From: operations manager, contract crop spraying
To: design office

We spray rice terraces, orchards and small fields where a tractor can't go. We need a battery-powered spraying drone with six rotors. We will fly it ourselves and do our own repairs. With our partner co-operatives we can take 3,000 a year.

It must carry 16 L of spray. With batteries and an empty tank it should weigh 20 kg, since two people lift it. Full thrust must be at least twice the loaded weight. One set of batteries must keep it up for 9 minutes from a full tank, and a loaded hover should draw no more than 4.2 kW.

It has to run on the packs we own, two at a time in series for 44.4 V. Each is 22.2 V, 22 Ah, 2.5 kg and 91 x 200 x 65 mm, with an anti-spark plug. A pair must be changed within a minute. We fill from a hose or can, through an opening of at least 70 mm.

We use standard 110-02 flat-fan tips. We need 2.8 to 3.5 L/min in all, over a strip at least 5 m wide from 2 m above the crop.

Our landing places allow 2.7 m across the turning rotors. Between fields it travels on a pickup, in a space 1.15 m by 1.05 m and 0.75 m high.

It works in dust, sun and drifting pesticide and liquid fertiliser, and is rinsed every evening. Pilots clip trees. One person with hand tools must be able to change a broken arm at the field's edge within half an hour, without soldering.

We understand that your shop and suppliers cover metal casting, forging, machining, sheet and tube work, extrusion, plastics and rubber moulding, foam cutting, printing, coating, circuit boards and harnesses, but no carbon-fibre laminating.

**Design reasoning**

**Thrust, and the room for it**

20 kg empty plus 16 kg of spray makes 36 kg, or 59 N a rotor in hover. I size each rotor for 147 N at full throttle, which is 2.5 times the weight, and every arm has to carry that force.

Larger discs save hover power, but the landing place allows 2.7 m. With 29 inch propellers (737 mm) and the motors on a 1650 mm circle, neighbouring shafts are 825 mm apart, so the discs clear each other by 88 mm. The span is 1650 + 737 = 2387 mm. The ideal induced power at 36 kg is about 2.65 kW, so a 4.2 kW hover needs 63% from propeller, motor and controller together.

At 4.2 kW each motor takes 700 W. With some 15% lost in motor and controller, that is 2.0 N·m at about 2,800 rpm, and full thrust needs 2.5 times as much, about 5 N·m. The bought outrunner is rated 2.5 N·m, with 5 N·m at peak, so it has nothing to spare there. It drives the propeller directly: a gearbox would be one more thing to seal and repair. Its 100 rpm/V gives 4,440 rpm unloaded at 44.4 V, barely above the 4,400 rpm I want at full thrust. The full 147 N is therefore there at best on fresh packs, whose 50.4 V leaves 6.4 V for all losses.

**Getting 2.4 m onto a pickup**

The arms must fold. Folding sideways fails: with hinges 380 mm from the centre, neighbouring hinges are also 380 mm apart, and the outer arm is 445 mm long to the motor alone, so each arm would lie across the next. Folding down works if the craft stands high enough. The hinge pin is 511 mm above the floor, and the furthest point on a side arm, its nozzle valve, swings on a radius of about 506 mm. That leaves 5 mm on flat ground. A hinge 30 mm further in would drive the valve into the floor.

The pin lies 27 mm under the arm's axis, so lift closes the joint on a pad at the top of its faces. 147 N x 445 mm = 65 N·m, and over the 48 mm from pin to pad that is 1.35 kN. The 5 mm hardened pin is in double shear at 35 MPa. The lock then carries only the arm's own weight when parked, about 5 N·m. I use a bought clamp lever with a turned cone, which draws a forked tongue inward. A loose bolt or a separate collar would get lost in a field. The cone's rim still holds the tongue if the lever slackens, and a ball plunger in its knurl keeps it from turning.

**Arms without carbon**

Carbon would be lighter, but we can't laminate it. The outer arm is 35 x 1.2 mm tube in 6061. At the end of its hinge sleeve it sees 147 x 402 / 1,041 mm³ = 57 MPa. The same tube run in to the centre frame would see 93 MPa there and would rely on friction against twisting. The inner arm is therefore an A356 casting with 1.8 mm walls. Its 44 x 40 mm square root can't turn and sees about 31 MPa. It necks down to 34 mm round, where the stress is 56 MPa. The tube yields at 276 MPa, the casting at some 150 MPa if ordered as T6. Fatigue at the rivet and drain holes is still to be worked out. I choose investment casting because the hollow is parallel at both ends, with no draft for a die-casting slide.

Hinge halves, motor mounts, hubs and leg sockets are A380 die castings. At 12,000 to 18,000 of a kind a year the dies are justified. The castings have draft, and stock only where a face or bore is milled. The hinge sleeves are bonded and riveted on. The rivets stop short of the middle and leave the cable way open.

Each root sits in an extruded block between two 2 mm plates. The bending there is about 100 N·m, or 2.0 kN in each plate over a 50 mm spacing, shared by four M4 screws.

The speed controller could sit in the closed body, but its heat would stay there. I put it in the motor mount's hull, with its heat flange on the hull's end. A plastic cap covers the flange, so the hull's cooling must be worked out.

**Sixteen litres and the packs**

The tank hangs between the legs, under the frame, so that the load stays near the middle as it empties. It is rotation-moulded HDPE with a 3 mm wall: one closed piece with no seam, its threaded neck included, from a mould that suits 3,000 a year. Only filler and drain pierce the wall. All other fixings are inserts in blind bosses. Two 20 mm tube rails carry it, one on each leg frame, and each frame is one bent tube that makes two legs and a skid.

Packs inside the body would mean opening the electronics at every landing. They lie on the tank instead, on a tray between a lip and a hoop, under two straps, and slide out sideways. Their plugs enter a socket under the tail.

**Spray**

A boom would have to fold as well. I hang four nozzles on drop rods, under the two side rotors and the two tail rotors, with rubber roots that give when a rod is struck. The tips give about 0.79 L/min each at 3 bar, so 3.5 L/min needs 3.7 bar. That is 22 W of hydraulic power. The bought pump has a 60 W motor and is rated 5 L/min and 6.8 bar. Hoses run outside body and arms, so a leak stays outside them too. Tank, manifold, nozzle bodies and tips are HDPE, acetal and PP, which stand the chemicals. Bare aluminium would corrode in drifting fertiliser, so all of it outside is painted or anodised, down to the leg sockets, battery tray, sensor plate and the root blocks' outer ends.

**Cables, assembly and repair**

At full throttle the motors draw about 6 x 61 = 366 A. A six-layer board of heavy copper distributes it, fed by two 25 mm² leads. One sheathed cable runs through each arm, loosely coiled so that it can follow the fold. Its plug is 23 mm across the corners and passes the hinge's 28 mm bore.

Landing gear and tank go together first. The centre frame comes down onto the legs, then come the finished outer arms, board, deck, canopy and packs. To change an outer arm, the pilot takes off the canopy (eight screws) and the deck (four), unplugs power and throttle, pulls out the sponge that seals the arm's root, frees the hose, slackens the lever, and draws clip and pin. A broken inner arm comes out with its root block, after eight more screws; on four of the arms these also hold a leg, so the craft must be propped.

**Check against the brief**

- 3,000 a year: the chosen processes suit it, but the suppliers' capacity must be asked.
- 16 L: met on paper. My slice-by-slice sum comes to about 17 L, but the wall of such a moulding varies, so the first one must be filled and measured.
- 20 kg: missed. I estimate 21.1 kg, and the metal arms and plates are the reason. Dampers, fuses, stiffer clamps and longer legs will add to this. Question to the buyer: will 21.1 kg plus these parts do? If not, all the metalwork must be lightened and its strength worked out anew, as tubes, inner arms and plates weigh only some 2.3 kg together. Whether that reaches 20 kg is open.
- Twice the loaded weight: 6 x 147 N is 2.4 times 37.1 kg, at best on fresh packs. To be tested, also on part-used ones.
- 4.2 kW hover: to be tested. At 37.1 kg it needs 66% overall, and more with the added parts. With 15% lost before it, the propeller must reach 78%. If it can't, it must grow into the 88 mm between discs.
- 9 minutes: 977 Wh, used to 80%, gives 11 minutes at 4.2 kW. To be tested with the power.
- Your packs: two fit side by side, 182 mm on a 214 mm tray. To the buyer: are their plugs QS10, as the socket needs, and do they bear 366 A?
- Pack change within a minute: to be tested. It takes two plugs and two straps.
- Filler: met, 83 mm clear inside the strainer. The nose hangs some 85 mm above its rear half, so one pours from the front.
- 2.8 to 3.5 L/min: needs 2.4 to 3.7 bar at the tips. To be tested, as the pump can't give its full flow and its full pressure together.
- 5 m strip: the fans alone span about 7 m from 2 m up, but downwash decides. To be tested.
- 2.7 m across the rotors: met, 2.39 m.
- Pickup space: met, about 1.01 x 0.93 x 0.65 m.
- Arm change in half an hour: no soldering; the time is to be tested, above all for a broken inner arm.
- Chemicals, dust and rinsing: to be tested, above all from below, where the shell has narrow gaps round the leg sockets and an open drain. Gaps that leak must be sealed.
- Sun: missed. Canopy and lower shell are bare ABS, which turns brittle, and must become ASA.

Some weak spots remain. On rough ground, or once the foam on the skids has settled, a nozzle can touch as its arm folds. The legs must grow for this; the pickup leaves 100 mm of height. Folded arms would swing on the road, so a 3 m strap must come with each craft, to go round the six tubes behind the blades. An arm must be lowered by hand, because letting it fall overloads the stop. A hinge cracked by such a fall could fail in flight, so each needs a damper, worked out for about 6 J and checked for room beside hose and pin. The motor branches have no fuses, so pulling a battery plug is the only hard cut-off. Each branch must get a fuse, tested to carry the 80 A its speed controller is rated for and to blow before its cable burns. So that nobody reaches under turning rotors for a plug, a bought radio switch on the deck stops the motors without the flight controller's command: it has the board cut all six throttle lines. Switch and gate still draw their 5 V through that controller, and must get a feed of their own. On a lost signal the switch holds its state, so the craft doesn't drop. Both are to be tested with the blades off. The mount's clamp screws take just 0.8 N·m, and more would overload sleeve and tube. A hand on the key easily gives more, so both must be stiffened to stand it, and tested.

**Grounded by hinge, clamp and fuse**

The model that follows has no dampers, motor fuses, stiffer clamps, longer legs, road strap, ASA shells or separate switch feed yet. These, the buyer's answers and the open sums and tests hold up its release.

design.py (build123d, millimetres) builds the pieces and their assembly, and ends with product, the parts list, where each made piece names the folder of its shop programs. Its other words: bodies: what moves as one, the first standing still; joins: how the copies of a body hold; joints: a tree, each at 0 in the pose drawn; stops: copies that meet at the end of a range; cables: drawn only; order: each copy with the way it comes from, and how far; show: about six seconds of the product at work; carries: the load of its use; yearly: how many are made in a year; spec: the ratings, loads, sizes and flows of such a product; drives: what moves each axis; tools: tool points with their payload; balances: it walks, flies, swims or balances. Part 1 of 4:

FILE: design.py
"""Agricultural spraying hexacopter: 16 L tank, 1650 mm between motors, six arms that fold down."""
from functools import cache
from math import atan, atan2, cos, degrees, hypot, pi, radians, sin, sqrt, tan

from build123d import *


# ---- Layout. Along an arm x runs outward and z is measured from the tube's axis.
ARM_HEIGHT = 538
ARM_ANGLES = (0, 60, 120, 180, 240, 300)
ROTOR_HAND = (1, -1, 1, -1, 1, -1)  # 1: anticlockwise from above
ROTOR_R, HINGE_R = 825, 380
LEG_ARMS = (1, 2, 4, 5)
NOZZLE_ARMS = (0, 1, 2, 3)
VALVE_ANGLES = (0, 0, 0, 180)
HOSE_SIDES = (1, 1, -1, -1)  # each hose runs under the tailward side of its arm
LEVER_ANGLES = (160, 180, 0, 210, 280, 320)
CLEAR = {3: 3.4, 4: 4.5, 5: 5.5, 6: 6.6}
PITCH = {3: 0.5, 4: 0.7, 5: 0.8, 6: 1.0}
LEAD_IN = 0.5
DRAFT, CORE_DRAFT, STOCK, CAST_FILLET = 1.5, 1.2, 0.4, 1.2  # die castings: draft outside and in bored seats, stock on cut faces, inside corners

# ---- Centre frame
PLATE_T, PLATE_R, PLATE_TAB, PLATE_WAIST, PLATE_NECK, PLATE_CORNER = 2, 157, 33, 122, 20, 6
BLOCK_FROM, BLOCK_TO, BLOCK_W, BLOCK_H, BLOCK_CORNER = 119, 165, 60, 48, 2
BLOCK_SCREWS = [(x, y) for x in (126, 150) for y in (-26.3, 26.3)]
BLOCK_TAP, ROOT_BOLT_R, ROOT_HOLE = 11, 138, 4.1  # a short screw from each side pins the arm, clear of the cable
FRAME_TOP = BLOCK_H / 2 + PLATE_T
OPENING_D, KEY_HOLE_D = 136, 8  # the board lifts out, and a key reaches the shell's screws
FLOOR_HOLE_D, LIGHTENING_R, LIGHTENING_D = 90, 84, 40
SIDE_ANGLES = (30, 150, 210, 330)
SHELL_SCREW_R, BOARD_SCREW_R = 113, 58
DECK_L, DECK_W, DECK_T, DECK_SCREWS = 132, 102, 2, (120, 90)
DECK_SLOT_X, DECK_SLOT = 51, (26, 12)
POST_L, POST_SCREWS, PERCH, PERCH_Y, ANTENNA_Y = 40, (60, 60), (70, 90), -8, -25  # the compass stands clear of the battery leads
SPACER_L, SPACER_AF = 15, 5.5
DECK_Z, BOARD_Z = FRAME_TOP + SPACER_L, -BLOCK_H / 2 + SPACER_L
PERCH_Z = DECK_Z + DECK_T + POST_L
BOARD_D, BOARD_T, BOARD_HOLE, SOCKET_R = 132, 2, 3.2, 42
BOARD_TOP = BOARD_Z + BOARD_T
SOCKET_L, SOCKET_W, SOCKET_H, PLUG_L = 23, 20.8, 10, 12  # XT90
SOCKET_LEG_R, SOCKET_PITCH, SOCKET_HOLE = SOCKET_R - 1.6, 10.9, 3.8  # XT90 board socket
BUS_X, BUS_BAR, BUS_HOLE = 9.5, (12, 44, 10), 6.5
LUG_W, LUG_T, LUG_L, MAIN_LEAD_D = 13, 2, 30, 10  # ring lug M6 on a 25 mm2 lead
THROTTLE_R, THROTTLE_ANGLES = 32, (0, 45, 135, 180, 225, 315)
PULSE_INLET, PUMP_OUTLET, MODULE_OUTLET = (0, -29), (0, -59), (2, -47)
SEAL_L, SEAL_T, SEAL_FOOT, STRETCH = 7, 2, 1, 1

# ---- Canopy and lower shell, z from the arm plane
SHELL_WALL, SHELL_LEAN, SHELL_FILLET = 2, 2, 1.2
RIM_Z, RIM_FLAT, NOSE_HALF, NOSE_Y, NOSE_CHAMFER, NOSE_LEAN = -25, 37, 52, 194, 6, 5
RIM_SIDE = BLOCK_TO * cos(pi / 6) + RIM_FLAT / 2
RIDGE = [(53, 0, 108), (53, 25, 108), (53, 72, 102), (50, 187, 58)]  # edge of the middle strip
CREASE = [(108, 0, 77), (108, 25, 77), (102, 66, 73), (84, 128, 43)]  # lower edge of the roof
BROW = [(53, 104, 90), (50, 163, 49), CREASE[3]]  # the facet over each front and rear arm
FLANK = [(126, 0, 30), (126, 25, 30), (120, 72, 30)]
SHOULDER_Z, SHOULDER_SLOPE, CHEEK_Z, CHEEK_SLOPE = 35, 22, 30, 38
NOTCH_W, NOTCH_TOP, NOTCH_LEAN = BLOCK_W + 2 * SEAL_T - 0.8, BLOCK_H / 2 + SEAL_T - 0.4, 3
EAR_D, EAR_T, EAR_OUT, EAR_SHIFT, END_EAR_X, END_EAR_OUT = 11, 2.5, 4.5, 24, 28, 6.5
COLLAR_D, COLLAR_H = 7, RIM_Z + FRAME_TOP  # the ears land on collars, which set the gasket's squeeze
GASKET_T, GASKET_W = 1.5, 6  # closed-cell sponge, squeezed by a third
BELLY_R, BELLY_DEPTH, BELLY_SLOPE, DRAIN_D = 104, 12, 25, 4
RIB_PATH, RIB_T, RIB_H = ((16, 99), (47, 153), (47, 186)), 1.3, 6  # under nose and tail
BOSS_D, BOSS_L, INSERT_D, INSERT_L, INSERT_HOLE_L = 8, 8, 4, 4, 6.5
GROMMETS = [(120, -69), (0, 133)]
GROMMET_HOLE, GROMMET_BORE, GROMMET_D = 15, 6, 19  # the hole passes a 4-way plug, and the grommet is slit
INLET_Y, INLET, INLET_TOP, INLET_DROP, INLET_FLANGE, INLET_EAR, INLET_PLUG_X = 165, (82, 22), 10, 8, 3, 17, 20.5  # the packs' socket
STUBS, STUB_D, STUB_L, SMA_D, SMA_PITCH = [(-138, -52), (138, 52)], 8, 32, 6.35, 0.706  # the radio's antennas, on SMA bulkhead threads
WINDOW_Z, BEZEL_L, BEZEL_W, BEZEL_T, WINDOW_L, WINDOW_W, PANE_T = 2, 86, 38, 2, 66, 24, 1.5
WINDOW_SCREW_X, LAMP_X, LAMP_D = 38, 22, 19

# ---- Arms
TUBE_D, TUBE_WALL, GLUE_GAP = 35, 1.2, 0.3  # 35 mm arm tube, as the motor clamps of this class take it
ROOT_W, ROOT_H, ROOT_CORNER, ROOT_PLAY = 44, 40, 8, 0.3
ARM_D, BLEND_FROM, BLEND_TO, ARM_WALL = 34, 180, 295, 1.8  # the inner arm necks down from its square root to this round
ARM_DRAIN_R, ARM_DRAIN_D, BULKHEAD_T, BULKHEAD_SQUEEZE, BULKHEAD_SLIT, LOOM_D = 174, 3, 12, 0.7, 0.5, 10
SLEEVE_D, SLEEVE_DRAFT, INNER_L, OUTER_L = 41, 1, 47, 43
INNER_HEAD, OUTER_HEAD, CABLE_BORE, MOUTH_ROUND = 15, 5, 28, 1.5
RIVET_D, RIVET_HOLE, RIVET_BULB, RIVETS = 4, 4.1, 5.6, ((30, 0), (30, 180), (36, 90), (36, 270))  # from the mating face, and round from the top
# The inner half's lug lies between the outer half's two cheeks. Folded, the cheeks' toes land on the shoulders beside the lug.
PIN_Z, PIN_D, PIN_PLAY, EAR_R, KNUCKLE_Z = -27, 5, 0.04, 6, -20.6
FORK_W, FORK_GAP, HINGE_LUG_W, HINGE_LUG_L, CHEEK_L, CHEEK_ROOT_Z = 24, 8.3, 8, 19, 26, -15
TOE_X, TOE_DROP, SHOULDER_L, SKIM_Z = PIN_Z - KNUCKLE_Z, 10, 13, KNUCKLE_Z - 0.2
# The lever's cone bears on the inboard flank of its seat, so it draws the tongue inward, 53 from the pin, and presses the halves together on
# the pad at the top of their faces. Were it slack, its rim would still hold the tongue, and a sprung ball in the rim's knurl keeps it from turning.
SEAT_Z, SEAT_W, SEAT_L, PAD_Z, FACE_GAP, TONGUE_GAP = 23, 15, 14, 19.5, 0.2, 0.3
TONGUE_Z = SEAT_Z + TONGUE_GAP
TONGUE_TOP, TONGUE_W, TONGUE_L, TONGUE_ROOT, CREST_Z, CREST_W, CREST_L, LOCK_X = 28.5, 24, 17, 9, 32.5, 7, 6, -7.5
LOCK_D, CONE_Z, CONE_D, CONE_H, CONE_RIM, CONE_DRAW = 5, 25.5, 12, 1.5, 3.5, 0.15
LOCK_SEAT_D, LOCK_EYE_D, LOCK_SLOT, LOCK_NUT_D, LOCK_NUT_L, LOCK_NUT_PITCH = 12.6, 8, 5.6, 8, 8, 1
LOCK_SEAT_X, LOCK_SEAT_Z = LOCK_X + CONE_DRAW, CONE_Z + CONE_H - CONE_DRAW + (LOCK_SEAT_D - CONE_D) / 2
LEVER_Z, DETENT_Z, DETENT_D, DETENT_L, DETENT_TIP = CONE_Z + CONE_H + CONE_RIM, CONE_Z + CONE_H + CONE_RIM / 2, 3, 7, 0.3
LOCK_THREAD, LOCK_TURNS, LEVER_L, LEVER_RISE, FOLD = 16, 8, 29, 8, 90
RING_D, RING_CORD, RING_GROOVE_W, RING_GROOVE_H = 33, 2, 2.8, 1.6  # O-ring 33 x 2
PIN_HEAD_D, PIN_HEAD_H, CLIP_D, CLIP_T, CLIP_GROOVE, PIN_TAIL = 8, 1.8, 4, 0.7, 0.8, 2
ARM_END = HINGE_R - INNER_HEAD
TUBE_FROM, TUBE_TO = HINGE_R + OUTER_HEAD, 794
WIRE_HOLE_R, WIRE_HOLE_D, PHASE_D, PHASE_PITCH = 701, 15, 3.5, 5
BAND_FROM, BAND_L, BAND_T, BOOT_D, BOOT_H = 690, 54, 1.5, 18, 2
# The holder snaps on the tube over the folded blades' tips, and is pulled off, inward and up, before flight.
HOLDER_R, HOLDER_L, HOLDER_W, HOLDER_T, HOLDER_KNEE, HOLDER_TOP = 528, 22, 68, 1.6, 57, 73
HOLDER_GRIP, HOLDER_WRAP, HOLDER_RISE, HOLDER_OFF = 0.1, 260, 30, 200
TIE_ARMS, TIE_R, TIE_W, TIE_T, TIE_TAIL = (0, 3), 445, 4.8, 1.3, 18
HOSE_D, HOSE_OUT, HOSE_DIP, HOSE_CLIP_R = 8, TUBE_D / 2 + 6.5, 50, (308, 462, 672)

# ---- Motor pod, x from the rotor's axis. Its slit sleeve grips the tube and swells into the hull, which holds the speed controller under the motor.
POD_D, POD_MOUTH_D, POD_TAPER, MOUNT_FROM, MOUNT_TO, MOUNT_TOP, POD_CORNER = 39, 37.6, 16, -72, 36, 28, 5
SWELL_FROM, SWELL_TO, SADDLE_TO, CLAMP_PLAY = -37, -20, TUBE_TO - ROTOR_R, 0.1
SNOUT_W, SNOUT_TOP, SNOUT_FOOT, CLAMP_GAP, CROSS_SLIT, CROSS_SLIT_Z = 16, 27, 18.3, 3, 1.5, 4
CLAMP_SCREWS = [(x, 22.3) for x in (-64, -47)]  # set with thread-locker, and tightened to 0.8 N m only
BAY_WALL, BAY_ROOF, BAY_CORNER, BAY_DRAFT = 2.2, 24, 11, 1.2
KEEL_L, KEEL_W, KEEL_DROP = 40, 9, 21.5  # the drop rod's seat
MOTOR_FOOT, MOTOR_SEAT_Z, MOTOR_SEAT_D, ACCESS_D = (32, 20), 24.2, 8, 8.6  # motor foot: 4 x M4 on 32 x 20; the key's holes drain the hull
END_SCREW_Y, END_SCREW_Z, END_TAP = 14.2, 23.7, 8
# The end cap's sections: x, half the width, bottom, top
POD_CAP = [(0, POD_D / 2, -POD_D / 2, MOUNT_TOP), (4, 18.6, -17, 27.7), (8, 16.3, -11.5, 26.8), (11, 13, -4.5, 25.3), (13, 9, 3, 23)]
POD_CAP_WALL, POD_POCKET = 2, 6.4
ESC, ESC_Z, ESC_FLANGE = (54, 26, 24), 5, 2
BELL_D, BELL_FROM, BELL_TO, PAD_H, PILOT_D = 92, 6, 37, 3, 12
STATOR_D, STATOR_FROM, STATOR_H, STATOR_HUB, TEETH, MAGNETS, MOTOR_FOOT_D = 81, 9, 20, 32, 36, 42, 68
SHAFT_D, SHAFT_PLAY, BEARING_D, BEARING_W, BEARING_Z, PRESS = 12, 0.02, 24, 6, (6, 25), 0.01  # bearings 6901
CIRCLIP_D, CIRCLIP_T, SHAFT_TAIL = 11.5, 1, 3  # DIN 471 12
HUB_Z = MOUNT_TOP + BELL_TO + PAD_H
HUB_PCD, HUB_D, HUB_BAR_W, HUB_BAR_T, HUB_PLATE_T, HUB_WAIST = 23, 32, 22, 8, 3, 14
HUB_WALL, HUB_FLOOR, HUB_POST_D, HUB_PIVOT_D = 2.6, 4, 7.6, 9.6
PIVOT_R, BUSH_D, BUSH_BORE, WASHER_T, EYE_D, EYE_T = 33, 8, 5.2, 1.6, 24, 10.2
WAVE_T, WAVE_ROOM = 0.5, 0.8  # a wave washer in the room that eye and washers leave pinches each blade
HUB_H = HUB_BAR_T + 2 * WASHER_T + EYE_T + WAVE_ROOM
BLADE_Z, BLADE_FOLD = HUB_Z + HUB_BAR_T + WASHER_T + EYE_T / 2, 94
BLADE_SWINGS = (215, 204)  # from folded, through straight, until the leading edge meets the hub, or the trailing edge the motor
PROP_D, PROP_PITCH = 737, 279  # 29 x 11 inch
# From the pivot: distance, leading edge, trailing edge, thickness, drop, share of the pitch. The drop is the blade's sag at rest
BLADE_ROOT = [(6, 10, 10, 9, 0, 0), (18, 12, 12, 8.8, 0, 0.15), (30, 16, 18, 8.2, 0, 0.5), (46, 21, 32, 7, 0, 0.85), (62, 24, 46, 6, 0, 1)]  # out to the trailing corner
BLADE = [BLADE_ROOT[-1], (100, 25, 40, 5.4, 1, 1), (150, 23, 33, 4.6, 4, 1), (220, 20, 25, 3.4, 10, 1), (290, 16, 18, 2.4, 17, 1), (322, 14, 15, 2, 20, 1)]
BLADE_TIP = [BLADE[-1], (331, 10, 14.6, 1.6, 20.8, 1), (PROP_D / 2 - PIVOT_R, 2, 14, 1, 21, 1)]
ROD_TOP = -KEEL_DROP
ROOT_FLANGE, ROOT_SCREW_X, ROOT_BOSS_D, ROOT_SLEEVE_D, ROOT_L, ROOT_SOCKET = (40, 25, 8), 15, 23, 20, 48, 28
ROD_D, ROD_WALL, ROD_L, ROD_THREAD = 15, 2, 136, 12
ROOT_BORE, ROOT_BUSH_HOLE, ROOT_BUSH_RIM = 9, 4.6, 1  # steel bushes take the screws
ROD_GRIP, ROD_CLAMP_D, ROD_CLAMP_W, ROD_CLAMP_T, ROD_CLAMP_UP = 0.4, 18.4, 7, 0.6, 3  # an ear clamp squeezes the root onto the rod
NOZZLE_Z = ROD_TOP - ROOT_L + ROOT_SOCKET - ROD_L
NOZZLE_L, VALVE_L, VALVE_D, VALVE_Z, NOZZLE_CAP_D = 40, 30, 22, -17, 25
HOSE_PORT_X, HOSE_PORT_D, HOSE_PORT_L, HOSE_SEAT_L = -13, 12.8, 22, 14  # the nozzle's push-fit port for 8 mm hose

# ---- Landing gear, z from the floor
LEG_D, LEG_WALL, LEG_BEND, LEG_R = 20, 1.5, 40, 180  # 20 mm landing tube
LEG_SOCKET_D, LEG_SOCKET_L, LEG_SOCKET_T, LEG_SOCKET_DEPTH, LEG_PLAY, LEG_BOLT_UP = 27, 32, 6, 27, 0.2, 11
LEG_WINDOW_D, LEG_WINDOW_R, LEG_FLATS, LEG_FLATS_L = 24, 135, 26, 16  # the cross bolt bears on two flats
SOCKET_FOOT = ARM_HEIGHT - FRAME_TOP - LEG_SOCKET_L
LEG_X, LEG_Y, LEG_TOP = LEG_R * cos(pi / 3), LEG_R * sin(pi / 3), SOCKET_FOOT + LEG_SOCKET_DEPTH
KNEE_Z, SPLAY, FOAM_D, FOAM_BORE, FOAM_L = 429, 128, 36, 19, 112
SKID_X, SKID_Y, SKID_Z = LEG_X + SPLAY, LEG_Y + SPLAY, FOAM_D / 2
FOAM_Y = 231
RAIL_Z, RAIL_X, RAIL_BOLT_Y, SADDLE_D, SADDLE_T = 297, 164, 70, 24, 3
BARREL_D, BARREL_AT, RAIL_SPIGOT_L = 10, 11, 5
SADDLE_H = LEG_D / 2 + SADDLE_T
RAIL_OUT = SPLAY * (KNEE_Z - RAIL_Z) / (KNEE_Z - SKID_Z)
RAIL_JOINT = Vector(LEG_X + RAIL_OUT, LEG_Y + RAIL_OUT, RAIL_Z)
RAIL_WAY = Vector(1, -1, 0).normalized()
LEG_WAY = Vector(SPLAY, SPLAY, SKID_Z - KNEE_Z).normalized()

# ---- Tank, z from the floor
TANK_WALL, TANK_ROUND = 3, 8
# Each nut is a knurled insert, melted into a blind boss, and the wall runs unbroken behind it; the shop's rotational mould takes no inserts
NUT_FLANGE, NUT_L, NUT_D, PILOT_L = 2, 11, {4: 5.6, 6: 8}, 12
LEDGE_Z, BELT_Z, TANK_TOP, SUMP_Z, KEEL_Z = RAIL_Z + SADDLE_H + NUT_FLANGE, 328, 389, 188, 203
TANK_HALF, TOP_HALF, HOPPER_HALF, KEEL_HALF = 182, 120, 146, 83
TANK_FRONT, TOP_FRONT, KEEL_FRONT = -182, -128, -105
TANK_BACK, TOP_BACK, KEEL_BACK = 240, 128, 190
CORNER_Y, CORNER_ANGLE = 100, 43
TOWER_D, TOWER_Y, CHIN_Z, CHIN_SLOPE, FILLER_Z, FILLER_TILT = 114, -196, 326, 40, 399, 10
NECK_D, NECK_H, NECK_ROUND, FILLER_D = 106, 19, 1.5, 86
NECK_PITCH, NECK_TURNS, THREAD_Z, THREAD_H, THREAD_TIP, THREAD_FLANK = 5, 1.5, 8.3, 2.4, 1, 26  # neck and cap are moulded with their threads
THREAD_TRIM = 0.5  # stock on the neck's crest, which is trimmed to size when the filler is cut open
CAP_D, CAP_H, CAP_LEAN, CAP_TOP, CAP_ROUND, CAP_RIM, CAP_DISH, CAP_WALL, VENT_D = 118, 20.5, 5.5, 3.5, 6.5, 47, 11, 2.3, 4
CAP_BORE, CAP_BEAD = 109.8, 0.95  # the cap's thread is as deep as strips off the mould's core
CAP_GASKET, CAP_SQUEEZE = (110.4, 93, 4), 1.2  # closed-cell EPDM sponge, which a hand squeezes
OUTLET_Y, OUTLET_D, OUTLET_THREAD, OUTLET_NECK, OUTLET_DROP = 30, 36, 42, 16, 12
TRAY_FRONT, TRAY_W, TRAY_T, TRAY_Y, TRAY_SCREWS = 102, 214, 3, 22, (198, 150)
LIP_Y, LIP_H, LIP_BEND, SINK_D = 103.5, 15, 3, 9  # the lip stops the packs rearward, the hoop forward
BATTERY, BATTERY_PLUG, PIGTAIL_Z = (91, 200, 65), (36, 16, 20), 45  # two 6S 22 Ah packs side by side
BATTERY_PAD = (176, 196, 1.5)  # sponge keeps the packs off the metal
PLUG_GRIP = 0.05  # the plugs' sprung contacts
STRAP_W, STRAP_T, STRAP_Y = 25, 1, 42
TRAY_Z = TANK_TOP + NUT_FLANGE
HOOP_Y, HOOP_W, HOOP_T, HOOP_TOP, HOOP_HALF, HOOP_KNEE, HOOP_FOOT, HOOP_BEND, HOOP_EDGE = -86, 12, 4, 436, 114, 143, 28, 6, 1
SPARE_NUT_Y = 20
PUMP_Y, PUMP_FEET, PUMP_AXIS, PUMP_D, PUMP_PORT, PUMP_PORT_X = -170, (56, 50), 30, 40, 62, 40
SENSOR_PLATE, SENSOR_Y, SENSOR_SCREWS = (120, 130, 2), 125, (104, 90)
RADAR_X, RADAR, METER_X, METER_L = -18, (56, 70, 18), 32, 64
MANIFOLD_Y, MANIFOLD_AF, MANIFOLD_H, MANIFOLD_SCREWS = 170, 50, 20, [(-21, 0), (21, 0)]  # hexagon bar, on the tank's rear slope
PORT_DEPTH, PORT_THREAD, PORT_BORE, COUPLING_L = 11, {8: 10, 12: 12}, {8: 5, 12: 8}, {8: 16, 12: 20}  # by the size of the hose
PORT_REACH = {8: 23, 12: 29}  # the passages meet in the middle
PORT_SEATS = ((330, 8), (30, 8), (150, 8), (210, 8), (90, 12))  # bearing and hose; each coupling seals on a flat

BOTTOM = (Align.CENTER, Align.CENTER, Align.MIN)
TOP = (Align.CENTER, Align.CENTER, Align.MAX)
ALONG_X, ALONG_Y = (0, 90, 0), (90, 0, 0)


def polar(r, angle, across=0):
    a = radians(angle)
    return r * cos(a) - across * sin(a), r * sin(a) + across * cos(a)


def lean(height, angle=DRAFT):
    return height * tan(radians(angle))


def grid(width, length, y=0):
    return [(i * width / 2, y + j * length / 2) for i in (-1, 1) for j in (-1, 1)]


def facet(a, b, c):
    """The facet through three corners, looking up and out."""
    normal = (Vector(b) - Vector(a)).cross(Vector(c) - Vector(a)).normalized()
    return Vector(a), normal if normal.Z > 0 else -normal


def slope(point, bearing, rise):
    """The facet through a point that looks along a bearing, and up by an angle."""
    return Vector(point), Vector(*polar(cos(radians(rise)), bearing), sin(radians(rise)))


def faceted(facets, inset=0, flips=((1, 1), (-1, 1))):
    """A block trimmed to its facets and their mirror images, each moved inward by inset."""
    planes = {}
    for point, normal in facets:
        for i, j in flips:
            n = Vector(i * normal.X, j * normal.Y, normal.Z)
            planes[tuple(round(v, 4) + 0 for v in n)] = Plane(Vector(i * point.X, j * point.Y, point.Z) - n * inset, z_dir=n)
    with BuildPart() as block:
        Box(900, 900, 1000)
        for plane in planes.values():
            split(bisect_by=plane, keep=Keep.BOTTOM)
    return block.part


# ================================================================ centre frame
BLOCK_HOLES = [polar(x, a, y) for a in ARM_ANGLES for x, y in BLOCK_SCREWS]
SHELL_SCREWS = [polar(SHELL_SCREW_R, a) for a in SIDE_ANGLES]
BOARD_SCREWS = [polar(BOARD_SCREW_R, a) for a in SIDE_ANGLES]
BUS_BARS = [(BUS_X, 0), (-BUS_X, 0)]
INLET_SCREWS = [(0, INLET_Y - INLET_EAR), (0, INLET_Y + INLET_EAR)]
EARS = [polar(RIM_SIDE + EAR_OUT, a, s * EAR_SHIFT) for a, s in zip(SIDE_ANGLES, (-1, 1, -1, 1))]
EARS += grid(2 * END_EAR_X, 2 * (NOSE_Y + END_EAR_OUT))
EAR_ANGLES = (*SIDE_ANGLES, 270, 90, 270, 90)
INSERTS = [(x, y, COLLAR_H) for x, y in EARS] + [(x, y, 0) for x, y in SHELL_SCREWS + INLET_SCREWS]


def plate_outline():
    corners = []
    for a in ARM_ANGLES:
        corners += [polar(PLATE_R, a, -PLATE_TAB), polar(PLATE_R, a, PLATE_TAB),
                    polar(PLATE_WAIST, a + 30, -PLATE_NECK), polar(PLATE_WAIST, a + 30, PLATE_NECK)]
    with BuildSketch() as outline:
        Polygon(*corners, align=None)
        fillet(outline.vertices(), PLATE_CORNER)
    return outline.sketch


def make_lower_plate():
    with BuildPart() as plate:
        with BuildSketch():
            add(plate_outline())
            with Locations(BLOCK_HOLES):
                Circle(CLEAR[4] / 2, mode=Mode.SUBTRACT)
            with Locations(SHELL_SCREWS + BOARD_SCREWS):
                Circle(CLEAR[3] / 2, mode=Mode.SUBTRACT)
            Circle(FLOOR_HOLE_D / 2, mode=Mode.SUBTRACT)
            with PolarLocations(LIGHTENING_R, 6):
                Circle(LIGHTENING_D / 2, mode=Mode.SUBTRACT)
        extrude(amount=PLATE_T)
    return plate.part


def make_upper_plate():
    with BuildPart() as plate:
        with BuildSketch():
            add(plate_outline())
            Circle(OPENING_D / 2, mode=Mode.SUBTRACT)
            with Locations(BLOCK_HOLES):
                Circle(CLEAR[4] / 2, mode=Mode.SUBTRACT)
            with Locations(grid(*DECK_SCREWS)):
                Circle(CLEAR[3] / 2, mode=Mode.SUBTRACT)
            with Locations(SHELL_SCREWS):
                Circle(KEY_HOLE_D / 2, mode=Mode.SUBTRACT)
        extrude(amount=PLATE_T)
    return plate.part


def make_deck():
    with BuildPart() as deck:
        with BuildSketch():
            RectangleRounded(DECK_L, DECK_W, 8)
            with Locations((-DECK_SLOT_X, 0), (DECK_SLOT_X, 0)):
                SlotOverall(*DECK_SLOT, rotation=90, mode=Mode.SUBTRACT)
            with Locations(grid(*DECK_SCREWS) + grid(*POST_SCREWS)):
                Circle(CLEAR[3] / 2, mode=Mode.SUBTRACT)
        extrude(amount=DECK_T)
    return deck.part


def make_antenna_plate():
    with BuildPart() as plate:
        with BuildSketch():
            with Locations((0, PERCH_Y)):
                RectangleRounded(*PERCH, 6)
            with Locations(grid(*POST_SCREWS)):
                Circle(CLEAR[3] / 2, mode=Mode.SUBTRACT)
        extrude(amount=DECK_T)
    return plate.part


def block_section():
    with BuildSketch() as section:
        RectangleRounded(BLOCK_W, BLOCK_H, BLOCK_CORNER)
        RectangleRounded(ROOT_W + ROOT_PLAY, ROOT_H + ROOT_PLAY, ROOT_CORNER, mode=Mode.SUBTRACT)
    return section.sketch


def make_root_block():
    with BuildPart() as block:
        with BuildSketch(Plane.YZ):
            add(block_section())
        extrude(amount=BLOCK_TO - BLOCK_FROM)
        for z, align in ((BLOCK_H / 2, TOP), (-BLOCK_H / 2, BOTTOM)):
            with Locations([(x - BLOCK_FROM, y, z) for x, y in BLOCK_SCREWS]):
                Cylinder(2, BLOCK_TAP, align=align, mode=Mode.SUBTRACT)
        with Locations(Plane.XZ * Pos(ROOT_BOLT_R - BLOCK_FROM, 0)):
            Cylinder(2, BLOCK_W, mode=Mode.SUBTRACT)
    return block.part


def make_arm_seal():
    height = BLOCK_H + SEAL_T + SEAL_FOOT
    with BuildPart() as seal:
        with BuildSketch(Plane.YZ) as outline:
            with Locations((0, (SEAL_T - SEAL_FOOT) / 2)):
                Trapezoid(BLOCK_W + 2 * SEAL_T + 2 * lean(height, NOTCH_LEAN), height, 90 - NOTCH_LEAN)
            fillet(outline.vertices(), 2.5)
            RectangleRounded(BLOCK_W - STRETCH, BLOCK_H - STRETCH, BLOCK_CORNER, mode=Mode.SUBTRACT)
        extrude(amount=SEAL_L)
    return seal.part


def make_board():
    with BuildPart() as board:
        with BuildSketch():
            Circle(BOARD_D / 2)
            with Locations(BOARD_SCREWS):
                Circle(BOARD_HOLE / 2, mode=Mode.SUBTRACT)
            with PolarLocations(SOCKET_LEG_R, 6), GridLocations(0, SOCKET_PITCH, 1, 2):
                Circle(SOCKET_HOLE / 2, mode=Mode.SUBTRACT)
            with Locations(BUS_BARS):
                Circle(BUS_HOLE / 2, mode=Mode.SUBTRACT)
        extrude(amount=BOARD_T)
    return board.part


def make_bus_bar():
    with BuildPart() as bar:
        Box(*BUS_BAR, align=BOTTOM)
        Cylinder(3, BUS_BAR[2], align=BOTTOM, mode=Mode.SUBTRACT)
    return bar.part


# ================================================================ canopy and lower shell
NOSE = Plane((0, -NOSE_Y + (WINDOW_Z - RIM_Z) * tan(radians(NOSE_LEAN)), WINDOW_Z), x_dir=(1, 0, 0), z_dir=slope((0, 0, 0), -90, NOSE_LEAN)[1])


@cache
def canopy_body(inset):
    """Shoulders over the arms, the faceted roof, and the spine that ends in nose and tail; with an inset, the hollow."""
    four = ((1, 1), (-1, 1), (1, -1), (-1, -1))
    floor, radius = [(Vector(0, 0, RIM_Z - 10), Vector(0, 0, -1))], SHELL_FILLET + SHELL_WALL
    walls = [slope((*polar(r, a), RIM_Z), a, SHELL_LEAN) for a, r in ((0, BLOCK_TO), (30, RIM_SIDE), (60, BLOCK_TO), (90, RIM_SIDE))]
    lean = tan(radians(SHELL_LEAN))
    shoulders = [slope((*polar(BLOCK_TO - (SHOULDER_Z - RIM_Z) * lean, a), SHOULDER_Z), a, 90 - s) for a, s in ((0, SHOULDER_SLOPE), (60, SHOULDER_SLOPE / 2))]
    shoulders += [slope((*polar(RIM_SIDE - (CHEEK_Z - RIM_Z) * lean, a), CHEEK_Z), a, 90 - CHEEK_SLOPE) for a in (30, 90)]
    strip = [facet(a, b, (0, *b[1:])) for a, b in zip(RIDGE, RIDGE[1:])]
    roof = [facet(a, b, c) for a, b, c in zip(RIDGE, RIDGE[1:], CREASE)] + [facet(*BROW)]
    flanks = [facet(a, b, c) for a, b, c in zip(CREASE, CREASE[1:], FLANK)]
    nose = [slope((NOSE_HALF, 0, RIM_Z), 0, SHELL_LEAN), slope((0, NOSE_Y, RIM_Z), 90, NOSE_LEAN),
            slope((NOSE_HALF, NOSE_Y - NOSE_CHAMFER, RIM_Z), 45, NOSE_LEAN)]
    with BuildPart() as body:
        for facets in (walls + shoulders, walls + strip + roof + flanks, nose + strip):
            add(faceted(floor + facets, radius, four).solid().offset_3d([], radius - inset))
        split(bisect_by=Plane.XY.offset(RIM_Z - inset), keep=Keep.TOP)
    return body.part


def window_opening():
    with BuildSketch() as opening:
        SlotOverall(WINDOW_L, WINDOW_W)
        with Locations((-WINDOW_SCREW_X, 0), (WINDOW_SCREW_X, 0)):
            Circle(CLEAR[3] / 2)
    return opening.sketch


@cache
def arm_notches():
    with BuildPart() as notches:
        for a in ARM_ANGLES:
            with BuildSketch(Plane((*polar(BLOCK_TO - 8, a), 0), x_dir=(*polar(1, a + 90), 0), z_dir=(*polar(1, a), 0))) as notch:
                with Locations((0, NOTCH_TOP)):
                    Trapezoid(NOTCH_W + 2 * lean(60, NOTCH_LEAN), 60, 90 - NOTCH_LEAN, align=(Align.CENTER, Align.MAX))
                fillet(notch.vertices().group_by(Axis.Y)[-1], 2)
            extrude(amount=10)
    return notches.part


@cache
def make_canopy():
    with BuildPart() as canopy:
        add(canopy_body(0))
        with BuildSketch(Plane.XY.offset(RIM_Z)):
            for (x, y), a in zip(EARS, EAR_ANGLES):
                with Locations(Pos(x, y) * Rot(0, 0, a) * Pos(-EAR_D / 2, 0)):
                    SlotOverall(2 * EAR_D, EAR_D)
            with Locations(EARS):
                Circle(CLEAR[3] / 2, mode=Mode.SUBTRACT)
        extrude(amount=EAR_T)
        add(canopy_body(SHELL_WALL), mode=Mode.SUBTRACT)
        add(arm_notches(), mode=Mode.SUBTRACT)
        with BuildSketch(NOSE):
            add(window_opening())
        extrude(amount=2 * SHELL_WALL, dir=(0, -1, 0), both=True, mode=Mode.SUBTRACT)
    return canopy.part


def rim_outline(inset=0, ears=True):
    corner = polar(BLOCK_TO, 60, RIM_FLAT)
    quarter = [(BLOCK_TO, RIM_FLAT), polar(BLOCK_TO, 60, -RIM_FLAT), (NOSE_HALF, corner[1] - (NOSE_HALF - corner[0]) * tan(pi / 6)),
               (NOSE_HALF, NOSE_Y - NOSE_CHAMFER), (NOSE_HALF - NOSE_CHAMFER, NOSE_Y)]
    half = quarter + [(-x, y) for x, y in reversed(quarter)]
    with BuildSketch() as rim:
        Polygon(*half, *[(-x, -y) for x, y in half], align=None)
        if inset:
            offset(amount=-inset, kind=Kind.INTERSECTION)
        for (x, y), a in zip(EARS if ears else (), EAR_ANGLES):
            with Locations(Pos(x, y) * Rot(0, 0, a) * Pos(-EAR_D / 2, 0)):
                SlotOverall(2 * EAR_D, EAR_D)
    return rim.sketch


def make_shell_gasket():
    with BuildPart() as gasket:
        with BuildSketch():
            add(rim_outline())
            add(rim_outline(GASKET_W, ears=False), mode=Mode.SUBTRACT)
            with Locations(EARS):
                Circle(COLLAR_D / 2 + 0.1, mode=Mode.SUBTRACT)
        extrude(amount=GASKET_T)
    return gasket.part


def shell_flange():
    with BuildSketch() as flange:
        add(rim_outline())
        for k, a in enumerate(ARM_ANGLES):
            if k in LEG_ARMS:
                with Locations(Rot(0, 0, a) * Pos(BLOCK_FROM - 1, 0)):
                    RectangleRounded(60, BLOCK_W + 3, 3, align=(Align.MIN, Align.CENTER), mode=Mode.SUBTRACT)
            else:
                with Locations([polar(x, a, y) for x, y in BLOCK_SCREWS]):
                    Circle(4.5, mode=Mode.SUBTRACT)
        with Locations(GROMMETS):
            Circle(GROMMET_HOLE / 2, mode=Mode.SUBTRACT)
        with Locations(STUBS):
            Circle(SMA_D / 2 + 0.1, mode=Mode.SUBTRACT)
        with Locations((0, INLET_Y)):
            RectangleRounded(INLET[0] + 0.5, INLET[1] + 0.5, 3, mode=Mode.SUBTRACT)
    return flange.sketch


def belly(inset):
    radius = BELLY_R - inset / cos(radians(BELLY_SLOPE))
    depth = BELLY_DEPTH - inset
    with BuildPart() as bowl:
        Cone(radius - depth * tan(radians(BELLY_SLOPE)), radius, depth, align=TOP)
        fillet(bowl.edges().filter_by(GeomType.CIRCLE).sort_by(Axis.Z)[0], 8 - inset)
    return bowl.part


@cache
def make_lower_shell():
    with BuildPart() as shell:
        with BuildSketch():
            add(shell_flange())
        extrude(amount=-SHELL_WALL)
        add(belly(0))
        fillet(shell.edges().filter_by(GeomType.CIRCLE).filter_by_position(Axis.Z, -SHELL_WALL, -SHELL_WALL).sort_by(SortBy.RADIUS)[-1], SHELL_FILLET)
        for i, j in grid(2, 2):
            with BuildSketch(Plane.XY.offset(-SHELL_WALL)):
                with BuildLine():
                    FilletPolyline(*[(i * x, j * y) for x, y in RIB_PATH], radius=20)
                trace(line_width=RIB_T)
            extrude(amount=-RIB_H, taper=1)
        add(belly(SHELL_WALL), mode=Mode.SUBTRACT)
        with Locations(EARS + SHELL_SCREWS + INLET_SCREWS):
            Cone(BOSS_D / 2 - 0.2, BOSS_D / 2, BOSS_L, align=TOP)
        with Locations(EARS):
            Cylinder(COLLAR_D / 2, COLLAR_H, align=BOTTOM)
        with Locations(INSERTS):
            Cylinder(INSERT_D / 2, INSERT_HOLE_L, align=TOP, mode=Mode.SUBTRACT)
        Cylinder(DRAIN_D / 2, BELLY_DEPTH, align=TOP, mode=Mode.SUBTRACT)  # condensation drains here
    return shell.part


def make_bezel():
    with BuildPart() as bezel:
        with BuildSketch():
            SlotOverall(BEZEL_L, BEZEL_W)
            add(window_opening(), mode=Mode.SUBTRACT)
        extrude(amount=BEZEL_T)
    return bezel.part


def make_window():
    with BuildPart() as pane:
        with BuildSketch():
            SlotOverall(BEZEL_L, BEZEL_W)
            with Locations((-WINDOW_SCREW_X, 0), (WINDOW_SCREW_X, 0)):
                Circle(CLEAR[3] / 2, mode=Mode.SUBTRACT)
        extrude(amount=PANE_T)
    return pane.part


def make_camera():
    with BuildPart() as camera:
        with BuildSketch():
            SlotOverall(BEZEL_L, WINDOW_W + 6)
        extrude(amount=-8)
        Box(30, 28, 26, align=TOP)
        Cylinder(8, 1.8, align=BOTTOM)
        with Locations((0, 0, 1.8)):
            Cone(3, 6, 1.5, align=TOP, mode=Mode.SUBTRACT)
        with Locations((-LAMP_X, 0), (LAMP_X, 0)):
            Cylinder(LAMP_D / 2, 4, align=TOP, mode=Mode.SUBTRACT)
        with Locations((-WINDOW_SCREW_X, 0), (WINDOW_SCREW_X, 0)):
            Cylinder(1.5, 7, align=TOP, mode=Mode.SUBTRACT)
    return camera.part


def make_lamp():
    with BuildPart() as lamp:
        Cylinder(LAMP_D / 2, 5.8, align=BOTTOM)
        fillet(lamp.edges().sort_by(Axis.Z)[-1], 1.5)
    return lamp.part


# ================================================================ arms
def ring_of(half):
    """Ends and middles of a closed run of arcs, from one side of it: bottom to top."""
    return [Vector(0, y, z) for y, z in half + [(-y, z) for y, z in half[-2:0:-1]]]


def section_at(x, ring):
    """The section at x through a ring; its first point is the middle of an arc."""
    points = [Vector(x, p.Y, p.Z) for p in ring]
    runs = [(points[i], points[i + 1], points[(i + 2) % len(points)]) for i in range(-1, len(points) - 1, 2)]
    return Face(Wire([Edge.make_three_point_arc(a, b, c) if (b - a).cross(c - a).length > 1e-6 else Edge.make_line(a, c) for a, b, c in runs]))


def flowing(x0, ring0, x1, ring1, steps=6):
    """A body that eases from one section into another."""
    shares = [(i / steps, (1 - cos(pi * i / steps)) / 2) for i in range(steps + 1)]
    return Solid.make_loft([section_at(x0 + (x1 - x0) * t, [a + (b - a) * s for a, b in zip(ring0, ring1)]).outer_wire() for t, s in shares])


def arm_body(wall, start, end):
    """The inner arm, or its hollow, between two radii: a rounded square up to the blend, and round after it."""
    y, z, r, crown = ROOT_W / 2 - ROOT_CORNER, ROOT_H / 2 - ROOT_CORNER, ROOT_CORNER - wall, 0.25
    corner = [(y + r, 0), (y + r - crown, z), (y - crown + r * cos(pi / 4), z + r * sin(pi / 4)), (y - crown, z + r - 0.05), (0, z + r)]
    square, circle = (ring_of([(u, -v) for u, v in quarter[:0:-1]] + quarter) for quarter in (corner, [polar(ARM_D / 2 - wall, a) for a in (0, 15, 45, 75, 90)]))
    with BuildPart() as body:
        if start < BLEND_FROM:
            extrude(section_at(start - BLOCK_FROM, square), BLEND_FROM - start, dir=(1, 0, 0))
            add(flowing(BLEND_FROM - BLOCK_FROM, square, BLEND_TO - BLOCK_FROM, circle))
        if end > BLEND_TO:
            with Locations(Plane.YZ.offset(BLEND_TO - BLOCK_FROM)):
                Cylinder(ARM_D / 2 - wall, end - BLEND_TO, rotation=(0, 0, 15), align=BOTTOM)
    return body.part


def rivet_seats(side, face=0):
    """Where the rivets' heads lie on a hinge half: side is -1 for the inner one, and face is the x of the mating face."""
    return [Rot(a, 0, 0) * Pos(face + side * x, 0, SLEEVE_D / 2 - lean(x + STOCK, SLEEVE_DRAFT)) * Rot(0, side * SLEEVE_DRAFT, 0) for x, a in RIVETS]


ARM_RIVETS, TUBE_RIVETS = rivet_seats(-1, HINGE_R - BLOCK_FROM), rivet_seats(1, -OUTER_HEAD)


def make_inner_arm():
    with BuildPart() as arm:
        add(arm_body(0, BLOCK_FROM, ARM_END))
        add(arm_body(ARM_WALL, BLOCK_FROM - 1, ARM_END + 1), mode=Mode.SUBTRACT)
        with Locations((ROOT_BOLT_R - BLOCK_FROM, 0)):
            Cylinder(ROOT_HOLE / 2, 2 * ROOT_W, rotation=ALONG_Y, mode=Mode.SUBTRACT)
        with Locations((ARM_DRAIN_R - BLOCK_FROM, 0)):
            Cylinder(ARM_DRAIN_D / 2, ROOT_H, align=TOP, mode=Mode.SUBTRACT)
        with Locations(ARM_RIVETS):
            Cylinder(RIVET_HOLE / 2, SLEEVE_D / 2, align=TOP, mode=Mode.SUBTRACT)
    return arm.part


def make_bulkhead():
    """Closed-cell sponge in the arm's root. The cable is laid in through the slit, which the squeeze then shuts."""
    inset = ARM_WALL - BULKHEAD_SQUEEZE
    with BuildPart() as bulkhead:
        with BuildSketch():
            RectangleRounded(ROOT_H - 2 * inset, ROOT_W - 2 * inset, ROOT_CORNER - inset)
            Circle(LOOM_D / 2, mode=Mode.SUBTRACT)
            Rectangle(ROOT_H, BULKHEAD_SLIT, align=(Align.MAX, Align.CENTER), mode=Mode.SUBTRACT)
        extrude(amount=BULKHEAD_T)
    return bulkhead.part


def sleeve_blank(side, length):
    """A hinge half's sleeve as it is cast, solid: it narrows from the parting, which is the mating face with its stock."""
    with BuildPart() as sleeve:
        with Locations(Plane((-side * STOCK, 0, 0), x_dir=(0, 1, 0), z_dir=(side, 0, 0))):
            Cone(SLEEVE_D / 2, SLEEVE_D / 2 - lean(length + STOCK, SLEEVE_DRAFT), length + STOCK, align=BOTTOM)
    return sleeve.part


def sleeve_core(side, length, head, tube):
    """The tube's seat with its stock, and the cable way, whose mouths are rounded."""
    bore, seat, floor = CABLE_BORE / 2, (tube + GLUE_GAP) / 2 - 0.25, head + 0.25
    profile = [(-STOCK - 1, 0), (-STOCK - 1, bore + 2 * MOUTH_ROUND), (-STOCK, bore + 2 * MOUTH_ROUND), (-STOCK, bore), (floor, bore + lean(floor, 2)),
               (floor, seat - lean(length - floor, CORE_DRAFT)), (length, seat), (length, 0)]
    with BuildPart() as core:
        with BuildSketch() as half:
            Polygon(*[(side * x, r) for x, r in profile][::-side], align=None)
            fillet(half.vertices().filter_by(lambda v: abs(v.Y - bore) < 0.01), MOUTH_ROUND)
            fillet(half.vertices().filter_by(lambda v: abs(v.Y - bore - lean(floor, 2)) < 0.01), 1)
        revolve(axis=Axis.X)
    return core.part


def web(outline, width, parting, y=0):
    """A web of this side view, drafted both ways from the parting."""
    side = [(parting - 30, width / 2 - lean(30)), (parting, width / 2), (parting + 30, width / 2 - lean(30))]
    with BuildPart() as part:
        with BuildSketch(Plane.XZ):
            add(outline)
        extrude(amount=SLEEVE_D, both=True)
        with BuildSketch(Pos(0, y)):
            Polygon(*[(x, -v) for x, v in side], *side[::-1], align=None)
        extrude(amount=SLEEVE_D, both=True, mode=Mode.INTERSECT)
    return part.part


def side_view(*corners, eye=False):
    """An outline through corners (x, z, radius), anticlockwise; with an eye, it is round about the hinge pin."""
    with BuildSketch() as outline:
        Polygon(*[corner[:2] for corner in corners], align=None)
        for x, z, r in corners:
            if r:
                fillet(outline.vertices().sort_by_distance((x, z, 0))[0], r)
        if eye:
            with Locations((0, PIN_Z)):
                Circle(EAR_R)
    return outline.sketch


@cache
def inner_hinge_casting():
    top, shoulder, flank = SEAT_Z + 0.2, KNUCKLE_Z - 0.2, Vector(-EAR_R * cos(pi / 4), PIN_Z - EAR_R * sin(pi / 4))
    seat = side_view((STOCK, 0, 0), (STOCK, top + lean(SEAT_L), 0), (-SEAT_L, top, 2), (-SEAT_L - 7, 0.7 * top, 0), (-SEAT_L - 7, 0, 0))
    shoulders = side_view((STOCK, 0, 0), (-SHOULDER_L - 7, 0, 0), (-SHOULDER_L - 7, CHEEK_ROOT_Z, 0), (-SHOULDER_L, shoulder, 2), (STOCK, shoulder - lean(SHOULDER_L), 0))
    lug = side_view((STOCK, CHEEK_ROOT_Z, 0), (flank.X + flank.Y - CHEEK_ROOT_Z, CHEEK_ROOT_Z, 0), (flank.X, flank.Y, 0), (STOCK, PIN_Z, 0), eye=True)
    with BuildPart() as casting:
        add(sleeve_blank(-1, INNER_L))
        add([web(seat, SEAT_W, STOCK), web(shoulders, FORK_W, STOCK), web(lug, HINGE_LUG_W + 3 * STOCK, STOCK)])
        add(sleeve_core(-1, INNER_L, INNER_HEAD, ARM_D), mode=Mode.SUBTRACT)
    return casting.part


def make_inner_hinge():
    with BuildPart() as half:
        add(inner_hinge_casting())
        for x, z in ((0, SKIM_Z), (-FACE_GAP, SKIM_Z)):
            with Locations((x, 0, z)):
                Box(1, 2 * SLEEVE_D, (PAD_Z if x else SLEEVE_D) - z, align=(Align.MIN, Align.CENTER, Align.MIN), mode=Mode.SUBTRACT)
        with Locations((0, 0, SEAT_Z)):
            Box(2 * INNER_L, SLEEVE_D, 2, align=BOTTOM, mode=Mode.SUBTRACT)
        with Locations([(0, s * (HINGE_LUG_W + FORK_W) / 2, KNUCKLE_Z) for s in (-1, 1)]):
            Box(2 * INNER_L, FORK_W, FORK_W, align=TOP, mode=Mode.SUBTRACT)
        with Locations(Plane.YZ.offset(-INNER_L)):
            Cylinder((ARM_D + GLUE_GAP) / 2, INNER_L - INNER_HEAD, align=BOTTOM, mode=Mode.SUBTRACT)
            Cone(ARM_D / 2 + LEAD_IN, ARM_D / 2, LEAD_IN, align=BOTTOM, mode=Mode.SUBTRACT)
        with BuildSketch(Plane.YZ):
            Circle((RING_D + RING_CORD + RING_GROOVE_W) / 2)
            Circle((RING_D + RING_CORD - RING_GROOVE_W) / 2, mode=Mode.SUBTRACT)
        extrude(amount=-RING_GROOVE_H, mode=Mode.SUBTRACT)
        with Locations((0, 0, PIN_Z)):
            Cylinder(PIN_D / 2, FORK_W, rotation=ALONG_Y, mode=Mode.SUBTRACT)
        with Locations(rivet_seats(-1)):
            Cylinder(RIVET_HOLE / 2, SLEEVE_D / 2, mode=Mode.SUBTRACT)
        with Locations((LOCK_X, 0)):
            Cylinder(LOCK_NUT_D / 2, SEAT_Z, align=BOTTOM, mode=Mode.SUBTRACT)
    return half.part


@cache
def outer_hinge_casting():
    under, toe, root = TONGUE_Z - 0.2, PIN_Z - TOE_DROP, -CHEEK_ROOT_Z
    tongue = side_view((-STOCK, root, 0), (TONGUE_ROOT, root, 0), (TONGUE_ROOT / 3, TONGUE_TOP - lean(TONGUE_ROOT / 3), 2), (-STOCK, TONGUE_TOP, 0),
                       (-TONGUE_L, TONGUE_TOP - lean(TONGUE_L), 1.5), (-TONGUE_L, under, 0), (-STOCK, under - lean(TONGUE_L), 0))
    crest = side_view((-STOCK, root, 0), (CREST_L + 8, root, 0), (CREST_L, TONGUE_TOP - 2, 0), (CREST_L, CREST_Z - lean(CREST_L), 1.5), (-STOCK, CREST_Z, 0))
    cheek = side_view((-STOCK, CHEEK_ROOT_Z, 0), (-STOCK, PIN_Z, 0), (1 - EAR_R, PIN_Z + 1, 0), (TOE_X, PIN_Z - 2, 0), (TOE_X, toe + lean(EAR_R, 3), 1), (-STOCK, toe, 0),
                      (3, toe + lean(3, 3), 6), (CHEEK_L, CHEEK_ROOT_Z, 0), eye=True)
    thick = (FORK_W - FORK_GAP) / 2
    with BuildPart() as casting:
        add(sleeve_blank(1, OUTER_L))
        add([web(tongue, TONGUE_W, -STOCK), web(crest, CREST_W, -STOCK), *[web(cheek, thick + 3 * STOCK, -STOCK, s * (FORK_GAP + thick) / 2) for s in (-1, 1)]])
        add(sleeve_core(1, OUTER_L, OUTER_HEAD, TUBE_D), mode=Mode.SUBTRACT)
    return casting.part

def make_outer_hinge():
    with BuildPart() as half:
        add(outer_hinge_casting())
        with Locations((0, 0, SKIM_Z)):
            Box(2 * TONGUE_L, 2 * SLEEVE_D, TONGUE_Z - SKIM_Z, align=(Align.MAX, Align.CENTER, Align.MIN), mode=Mode.SUBTRACT)
        with Locations((0, 0, KNUCKLE_Z)):
            Box(2 * OUTER_L, FORK_GAP, FORK_W, align=TOP, mode=Mode.SUBTRACT)
            with Locations((0, -FORK_W), (0, FORK_W)):
                Box(2 * OUTER_L, FORK_W, FORK_W, align=TOP, mode=Mode.SUBTRACT)
        with BuildSketch(Plane.XY.offset(TONGUE_Z)):
            with Locations((LOCK_X - TONGUE_L / 2, 0)):
                SlotCenterToCenter(TONGUE_L, LOCK_SLOT)
            with Locations((LOCK_SEAT_X, 0)):
                Circle(LOCK_EYE_D / 2)
        extrude(amount=TONGUE_TOP - TONGUE_Z, mode=Mode.SUBTRACT)
        with Locations((LOCK_SEAT_X, 0, LOCK_SEAT_Z)):
            Cylinder(LOCK_SEAT_D / 2, TONGUE_TOP - LOCK_SEAT_Z, align=BOTTOM, mode=Mode.SUBTRACT)
            Cone(LOCK_SLOT / 2 + 0.5, LOCK_SEAT_D / 2, (LOCK_SEAT_D - LOCK_SLOT) / 2 - 0.5, align=TOP, mode=Mode.SUBTRACT)
        with Locations(Plane.YZ.offset(CREST_L) * Pos(0, DETENT_Z)):
            Cylinder(DETENT_D / 2, CREST_L + 3, align=TOP, mode=Mode.SUBTRACT)
        with Locations(Plane.YZ.offset(OUTER_L)):
            Cylinder((TUBE_D + GLUE_GAP) / 2, OUTER_L - OUTER_HEAD, align=TOP, mode=Mode.SUBTRACT)
            Cone(TUBE_D / 2, TUBE_D / 2 + LEAD_IN, LEAD_IN, align=TOP, mode=Mode.SUBTRACT)
        with Locations((0, 0, PIN_Z)):
            Cylinder(PIN_D / 2, FORK_W, rotation=ALONG_Y, mode=Mode.SUBTRACT)
        with Locations(rivet_seats(1)):
            Cylinder(RIVET_HOLE / 2, SLEEVE_D / 2, mode=Mode.SUBTRACT)
    return half.part


PIN_GRIP = FORK_W + 0.2
PIN_L = PIN_GRIP + CLIP_GROOVE + PIN_TAIL


def make_hinge_pin():
    with BuildPart() as pin:
        Cylinder(PIN_HEAD_D / 2, PIN_HEAD_H, align=TOP)
        Cylinder((PIN_D - PIN_PLAY) / 2, PIN_L, align=BOTTOM)
        chamfer(pin.edges().sort_by(Axis.Z)[-1], LEAD_IN)
        with BuildSketch(Plane.XY.offset(PIN_GRIP)):
            Circle(PIN_D)
            Circle(CLIP_D / 2, mode=Mode.SUBTRACT)  # groove for DIN 6799 4
        extrude(amount=CLIP_GROOVE, mode=Mode.SUBTRACT)
    return pin.part


def make_lock_lever():
    with BuildPart() as lever:
        Cylinder(LOCK_D / 2, LOCK_THREAD, align=TOP)
        Cone(5.5, 4.2, 5.5, align=BOTTOM)
        fillet(lever.edges().sort_by(Axis.Z)[-1], 1.5)
        with BuildSketch(Plane(Pos(0, 0, 2.2) * Rot(0, -LEVER_RISE, 0))):
            with Locations((LEVER_L / 2, 0)):
                SlotOverall(LEVER_L, 6)
        extrude(amount=3.2)
    return lever.part


def make_lock_cone():
    with BuildPart() as cone:
        Cylinder(CONE_D / 2, CONE_H + CONE_RIM, align=BOTTOM)
        chamfer(cone.edges().sort_by(Axis.Z)[0], CONE_H)
        Cylinder(LOCK_D / 2, CONE_H + CONE_RIM, align=BOTTOM, mode=Mode.SUBTRACT)
    return cone.part


def make_outer_tube():
    with BuildPart() as tube:
        with BuildSketch(Plane.YZ):
            Circle(TUBE_D / 2)
            Circle(TUBE_D / 2 - TUBE_WALL, mode=Mode.SUBTRACT)
        extrude(amount=TUBE_TO - TUBE_FROM)
        with Locations(TUBE_RIVETS):
            Cylinder(RIVET_HOLE / 2, SLEEVE_D / 2, align=TOP, mode=Mode.SUBTRACT)
        with Locations((WIRE_HOLE_R - TUBE_FROM, 0)):
            Cylinder(WIRE_HOLE_D / 2, TUBE_D, align=BOTTOM, mode=Mode.SUBTRACT)
    return tube.part


PHASE_HOLES = [(WIRE_HOLE_R - BAND_FROM, s * PHASE_PITCH) for s in (-1, 0, 1)]


def make_wire_sleeve():
    """It covers the hole in the tube, and its boot seals on each of the motor's three leads."""
    with BuildPart() as sleeve:
        with Locations(Plane.YZ):
            Cylinder(TUBE_D / 2 + BAND_T, BAND_L, align=BOTTOM)
        with Locations(PHASE_HOLES[1]):
            Cylinder(BOOT_D / 2, TUBE_D / 2 + BAND_T + BOOT_H, align=BOTTOM)
        with Locations(Plane.YZ):
            Cylinder((TUBE_D - STRETCH) / 2, BAND_L, align=BOTTOM, mode=Mode.SUBTRACT)
        with Locations(PHASE_HOLES):
            Cylinder(PHASE_D / 2, TUBE_D, align=BOTTOM, mode=Mode.SUBTRACT)
    return sleeve.part


def make_blade_holder():
    bore = (TUBE_D - HOLDER_GRIP) / 2
    ring, half = bore + HOLDER_T, HOLDER_W / 2
    mouth = polar(TUBE_D, 90 - HOLDER_WRAP / 2)
    with BuildPart() as holder:
        with BuildSketch(Plane.YZ) as frame:
            for t, mode in ((0, Mode.ADD), (HOLDER_T, Mode.SUBTRACT)):
                side = [(ring - t, 0), (half - t, HOLDER_KNEE), (half - t, HOLDER_TOP - t)]
                Polygon(*side, *[(-y, z) for y, z in reversed(side)], align=None, mode=mode)
                fillet(frame.vertices().filter_by(lambda v: abs(v.Y - HOLDER_TOP + t) < 0.01), 4 - t)
            Circle(ring)
            fillet(frame.vertices().filter_by(lambda v: 2 < v.Y < ring and abs(hypot(v.X, v.Y) - ring) < 0.01), 0.8)
            Circle(bore, mode=Mode.SUBTRACT)
            Polygon((0, 0), (-mouth[0], mouth[1]), mouth, align=None, mode=Mode.SUBTRACT)
        extrude(amount=HOLDER_L / 2, taper=1)
        mirror(about=Plane.YZ)
    return holder.part


# ================================================================ motor pod
def hull_ring(half, bottom, top, corner):
    """A section of the pod: round below, with sides that lean in to a flat top."""
    z, tilt = bottom + half, radians(2)
    centre = Vector(half - (top - corner - z) * tan(tilt) - corner / cos(tilt), top - corner)
    start, middle, end = (centre + Vector(*polar(corner, a)) for a in (2, 46, 90))
    return ring_of([(0, bottom), (half, z), ((half + start.X) / 2, (z + start.Y) / 2), *[(p.X, p.Y) for p in (start, middle, end)], (0, top)])


def round_ring(r):
    return ring_of([polar(r, a) for a in (-90, 0, 20, 40, 55, 70, 90)])


MOTOR_SCREWS = grid(*MOTOR_FOOT)
END_SCREWS = [(-END_SCREW_Y, END_SCREW_Z), (END_SCREW_Y, END_SCREW_Z)]
ROD_SCREWS = [(-ROOT_SCREW_X, 0), (ROOT_SCREW_X, 0)]
CLAMP_BORE = TUBE_D + CLAMP_PLAY


@cache
def pod_body():
    """The pod as it is cast, solid: the sleeve with its two ears, the hull, and the keel."""
    hull = hull_ring(POD_D / 2, -POD_D / 2, MOUNT_TOP + STOCK, POD_CORNER)
    with BuildPart() as ears:
        with BuildSketch(Plane.YZ.offset(MOUNT_FROM)) as section:
            with Locations((0, SNOUT_TOP)):
                Trapezoid(SNOUT_W + STOCK + 2 * lean(SNOUT_TOP / 2, 2), SNOUT_TOP / 2, 88, align=(Align.CENTER, Align.MAX))
            fillet(section.vertices().group_by(Axis.Y)[-1], 1.5)
        extrude(amount=SWELL_FROM - MOUNT_FROM)
        split(bisect_by=Plane((SWELL_FROM - STOCK, 0, TUBE_D / 2), z_dir=(1, 0, lean(1, 4))), keep=Keep.BOTTOM)
    with BuildPart() as body:
        with Locations(Plane.YZ.offset(MOUNT_FROM)):
            Cone(POD_MOUTH_D / 2, POD_D / 2, POD_TAPER, align=BOTTOM)
            with Locations((0, 0, POD_TAPER)):
                Cylinder(POD_D / 2, SWELL_FROM - MOUNT_FROM - POD_TAPER, align=BOTTOM)
        add(flowing(SWELL_FROM, round_ring(POD_D / 2), SWELL_TO, hull))
        extrude(section_at(SWELL_TO, hull), MOUNT_TO - SWELL_TO, dir=(1, 0, 0))
        add(ears.part)
        with BuildSketch(Plane.XY.offset(-KEEL_DROP)):
            SlotOverall(KEEL_L, KEEL_W)
        extrude(amount=4, taper=-10)
        keel_root = lambda edge: -KEEL_DROP + 1 < (edge @ 0.5).Z < -TUBE_D / 2 and all(abs((edge @ t).X) < KEEL_L / 2 + 1 for t in (0, 1)) and abs((edge @ 0).Z - (edge @ 1).Z) < 1
        fillet(body.edges().filter_by(keel_root), 0.8)
    return body.part


def pod_cores():
    """The slide for the tube's seat, the slide for the controller's bay, the pins for the motor's screws and their key, and the blade between the ears."""
    mouth, reach = CLAMP_BORE / 2 - 0.2, SADDLE_TO - 0.25 - MOUNT_FROM
    bay = lambda x: hull_ring(*(v - s * lean(MOUNT_TO - x, BAY_DRAFT) for v, s in ((POD_D / 2 - BAY_WALL, 1), (BAY_WALL - POD_D / 2, -1), (BAY_ROOF, 1))), BAY_CORNER)
    with BuildPart() as seat_core:
        with Locations(Plane.YZ.offset(MOUNT_FROM)):
            Cone(mouth, mouth - lean(reach, CORE_DRAFT), reach, align=BOTTOM)
    with BuildPart() as bay_core:
        loft([section_at(SADDLE_TO - 0.25, round_ring(CABLE_BORE / 2 + 1)), section_at(SWELL_TO, bay(SWELL_TO)), section_at(MOUNT_TO, bay(MOUNT_TO))], ruled=True)
    with BuildPart() as pins:
        with Locations([(x, y, -6) for x, y in MOTOR_SCREWS]):
            Cone(ACCESS_D / 2 + lean(POD_D / 2, 2), ACCESS_D / 2, POD_D / 2, align=TOP)
        with Locations([(x, y, MOUNT_TOP + STOCK) for x, y in MOTOR_SCREWS]):
            Cone(CLEAR[4] / 2 - 0.2, CLEAR[4] / 2 + 0.2, 2 * (MOUNT_TOP - MOTOR_SEAT_Z), align=TOP)
    with BuildPart() as blade:
        with BuildSketch(Plane.YZ.offset(MOUNT_FROM)):
            Polygon(*[(s * (CLAMP_GAP / 2 + lean(z - TUBE_D / 2, 3)), z) for s, z in ((-1, 14), (1, 14), (1, SNOUT_TOP), (-1, SNOUT_TOP))], align=None)
        extrude(amount=SWELL_FROM - STOCK / 2 - MOUNT_FROM)
    return seat_core.part, bay_core.part, pins.part, blade.part


@cache
def pod_casting():
    with BuildPart() as casting:
        add(pod_body())
        for core in pod_cores():
            add(core, mode=Mode.SUBTRACT)
    return casting.part
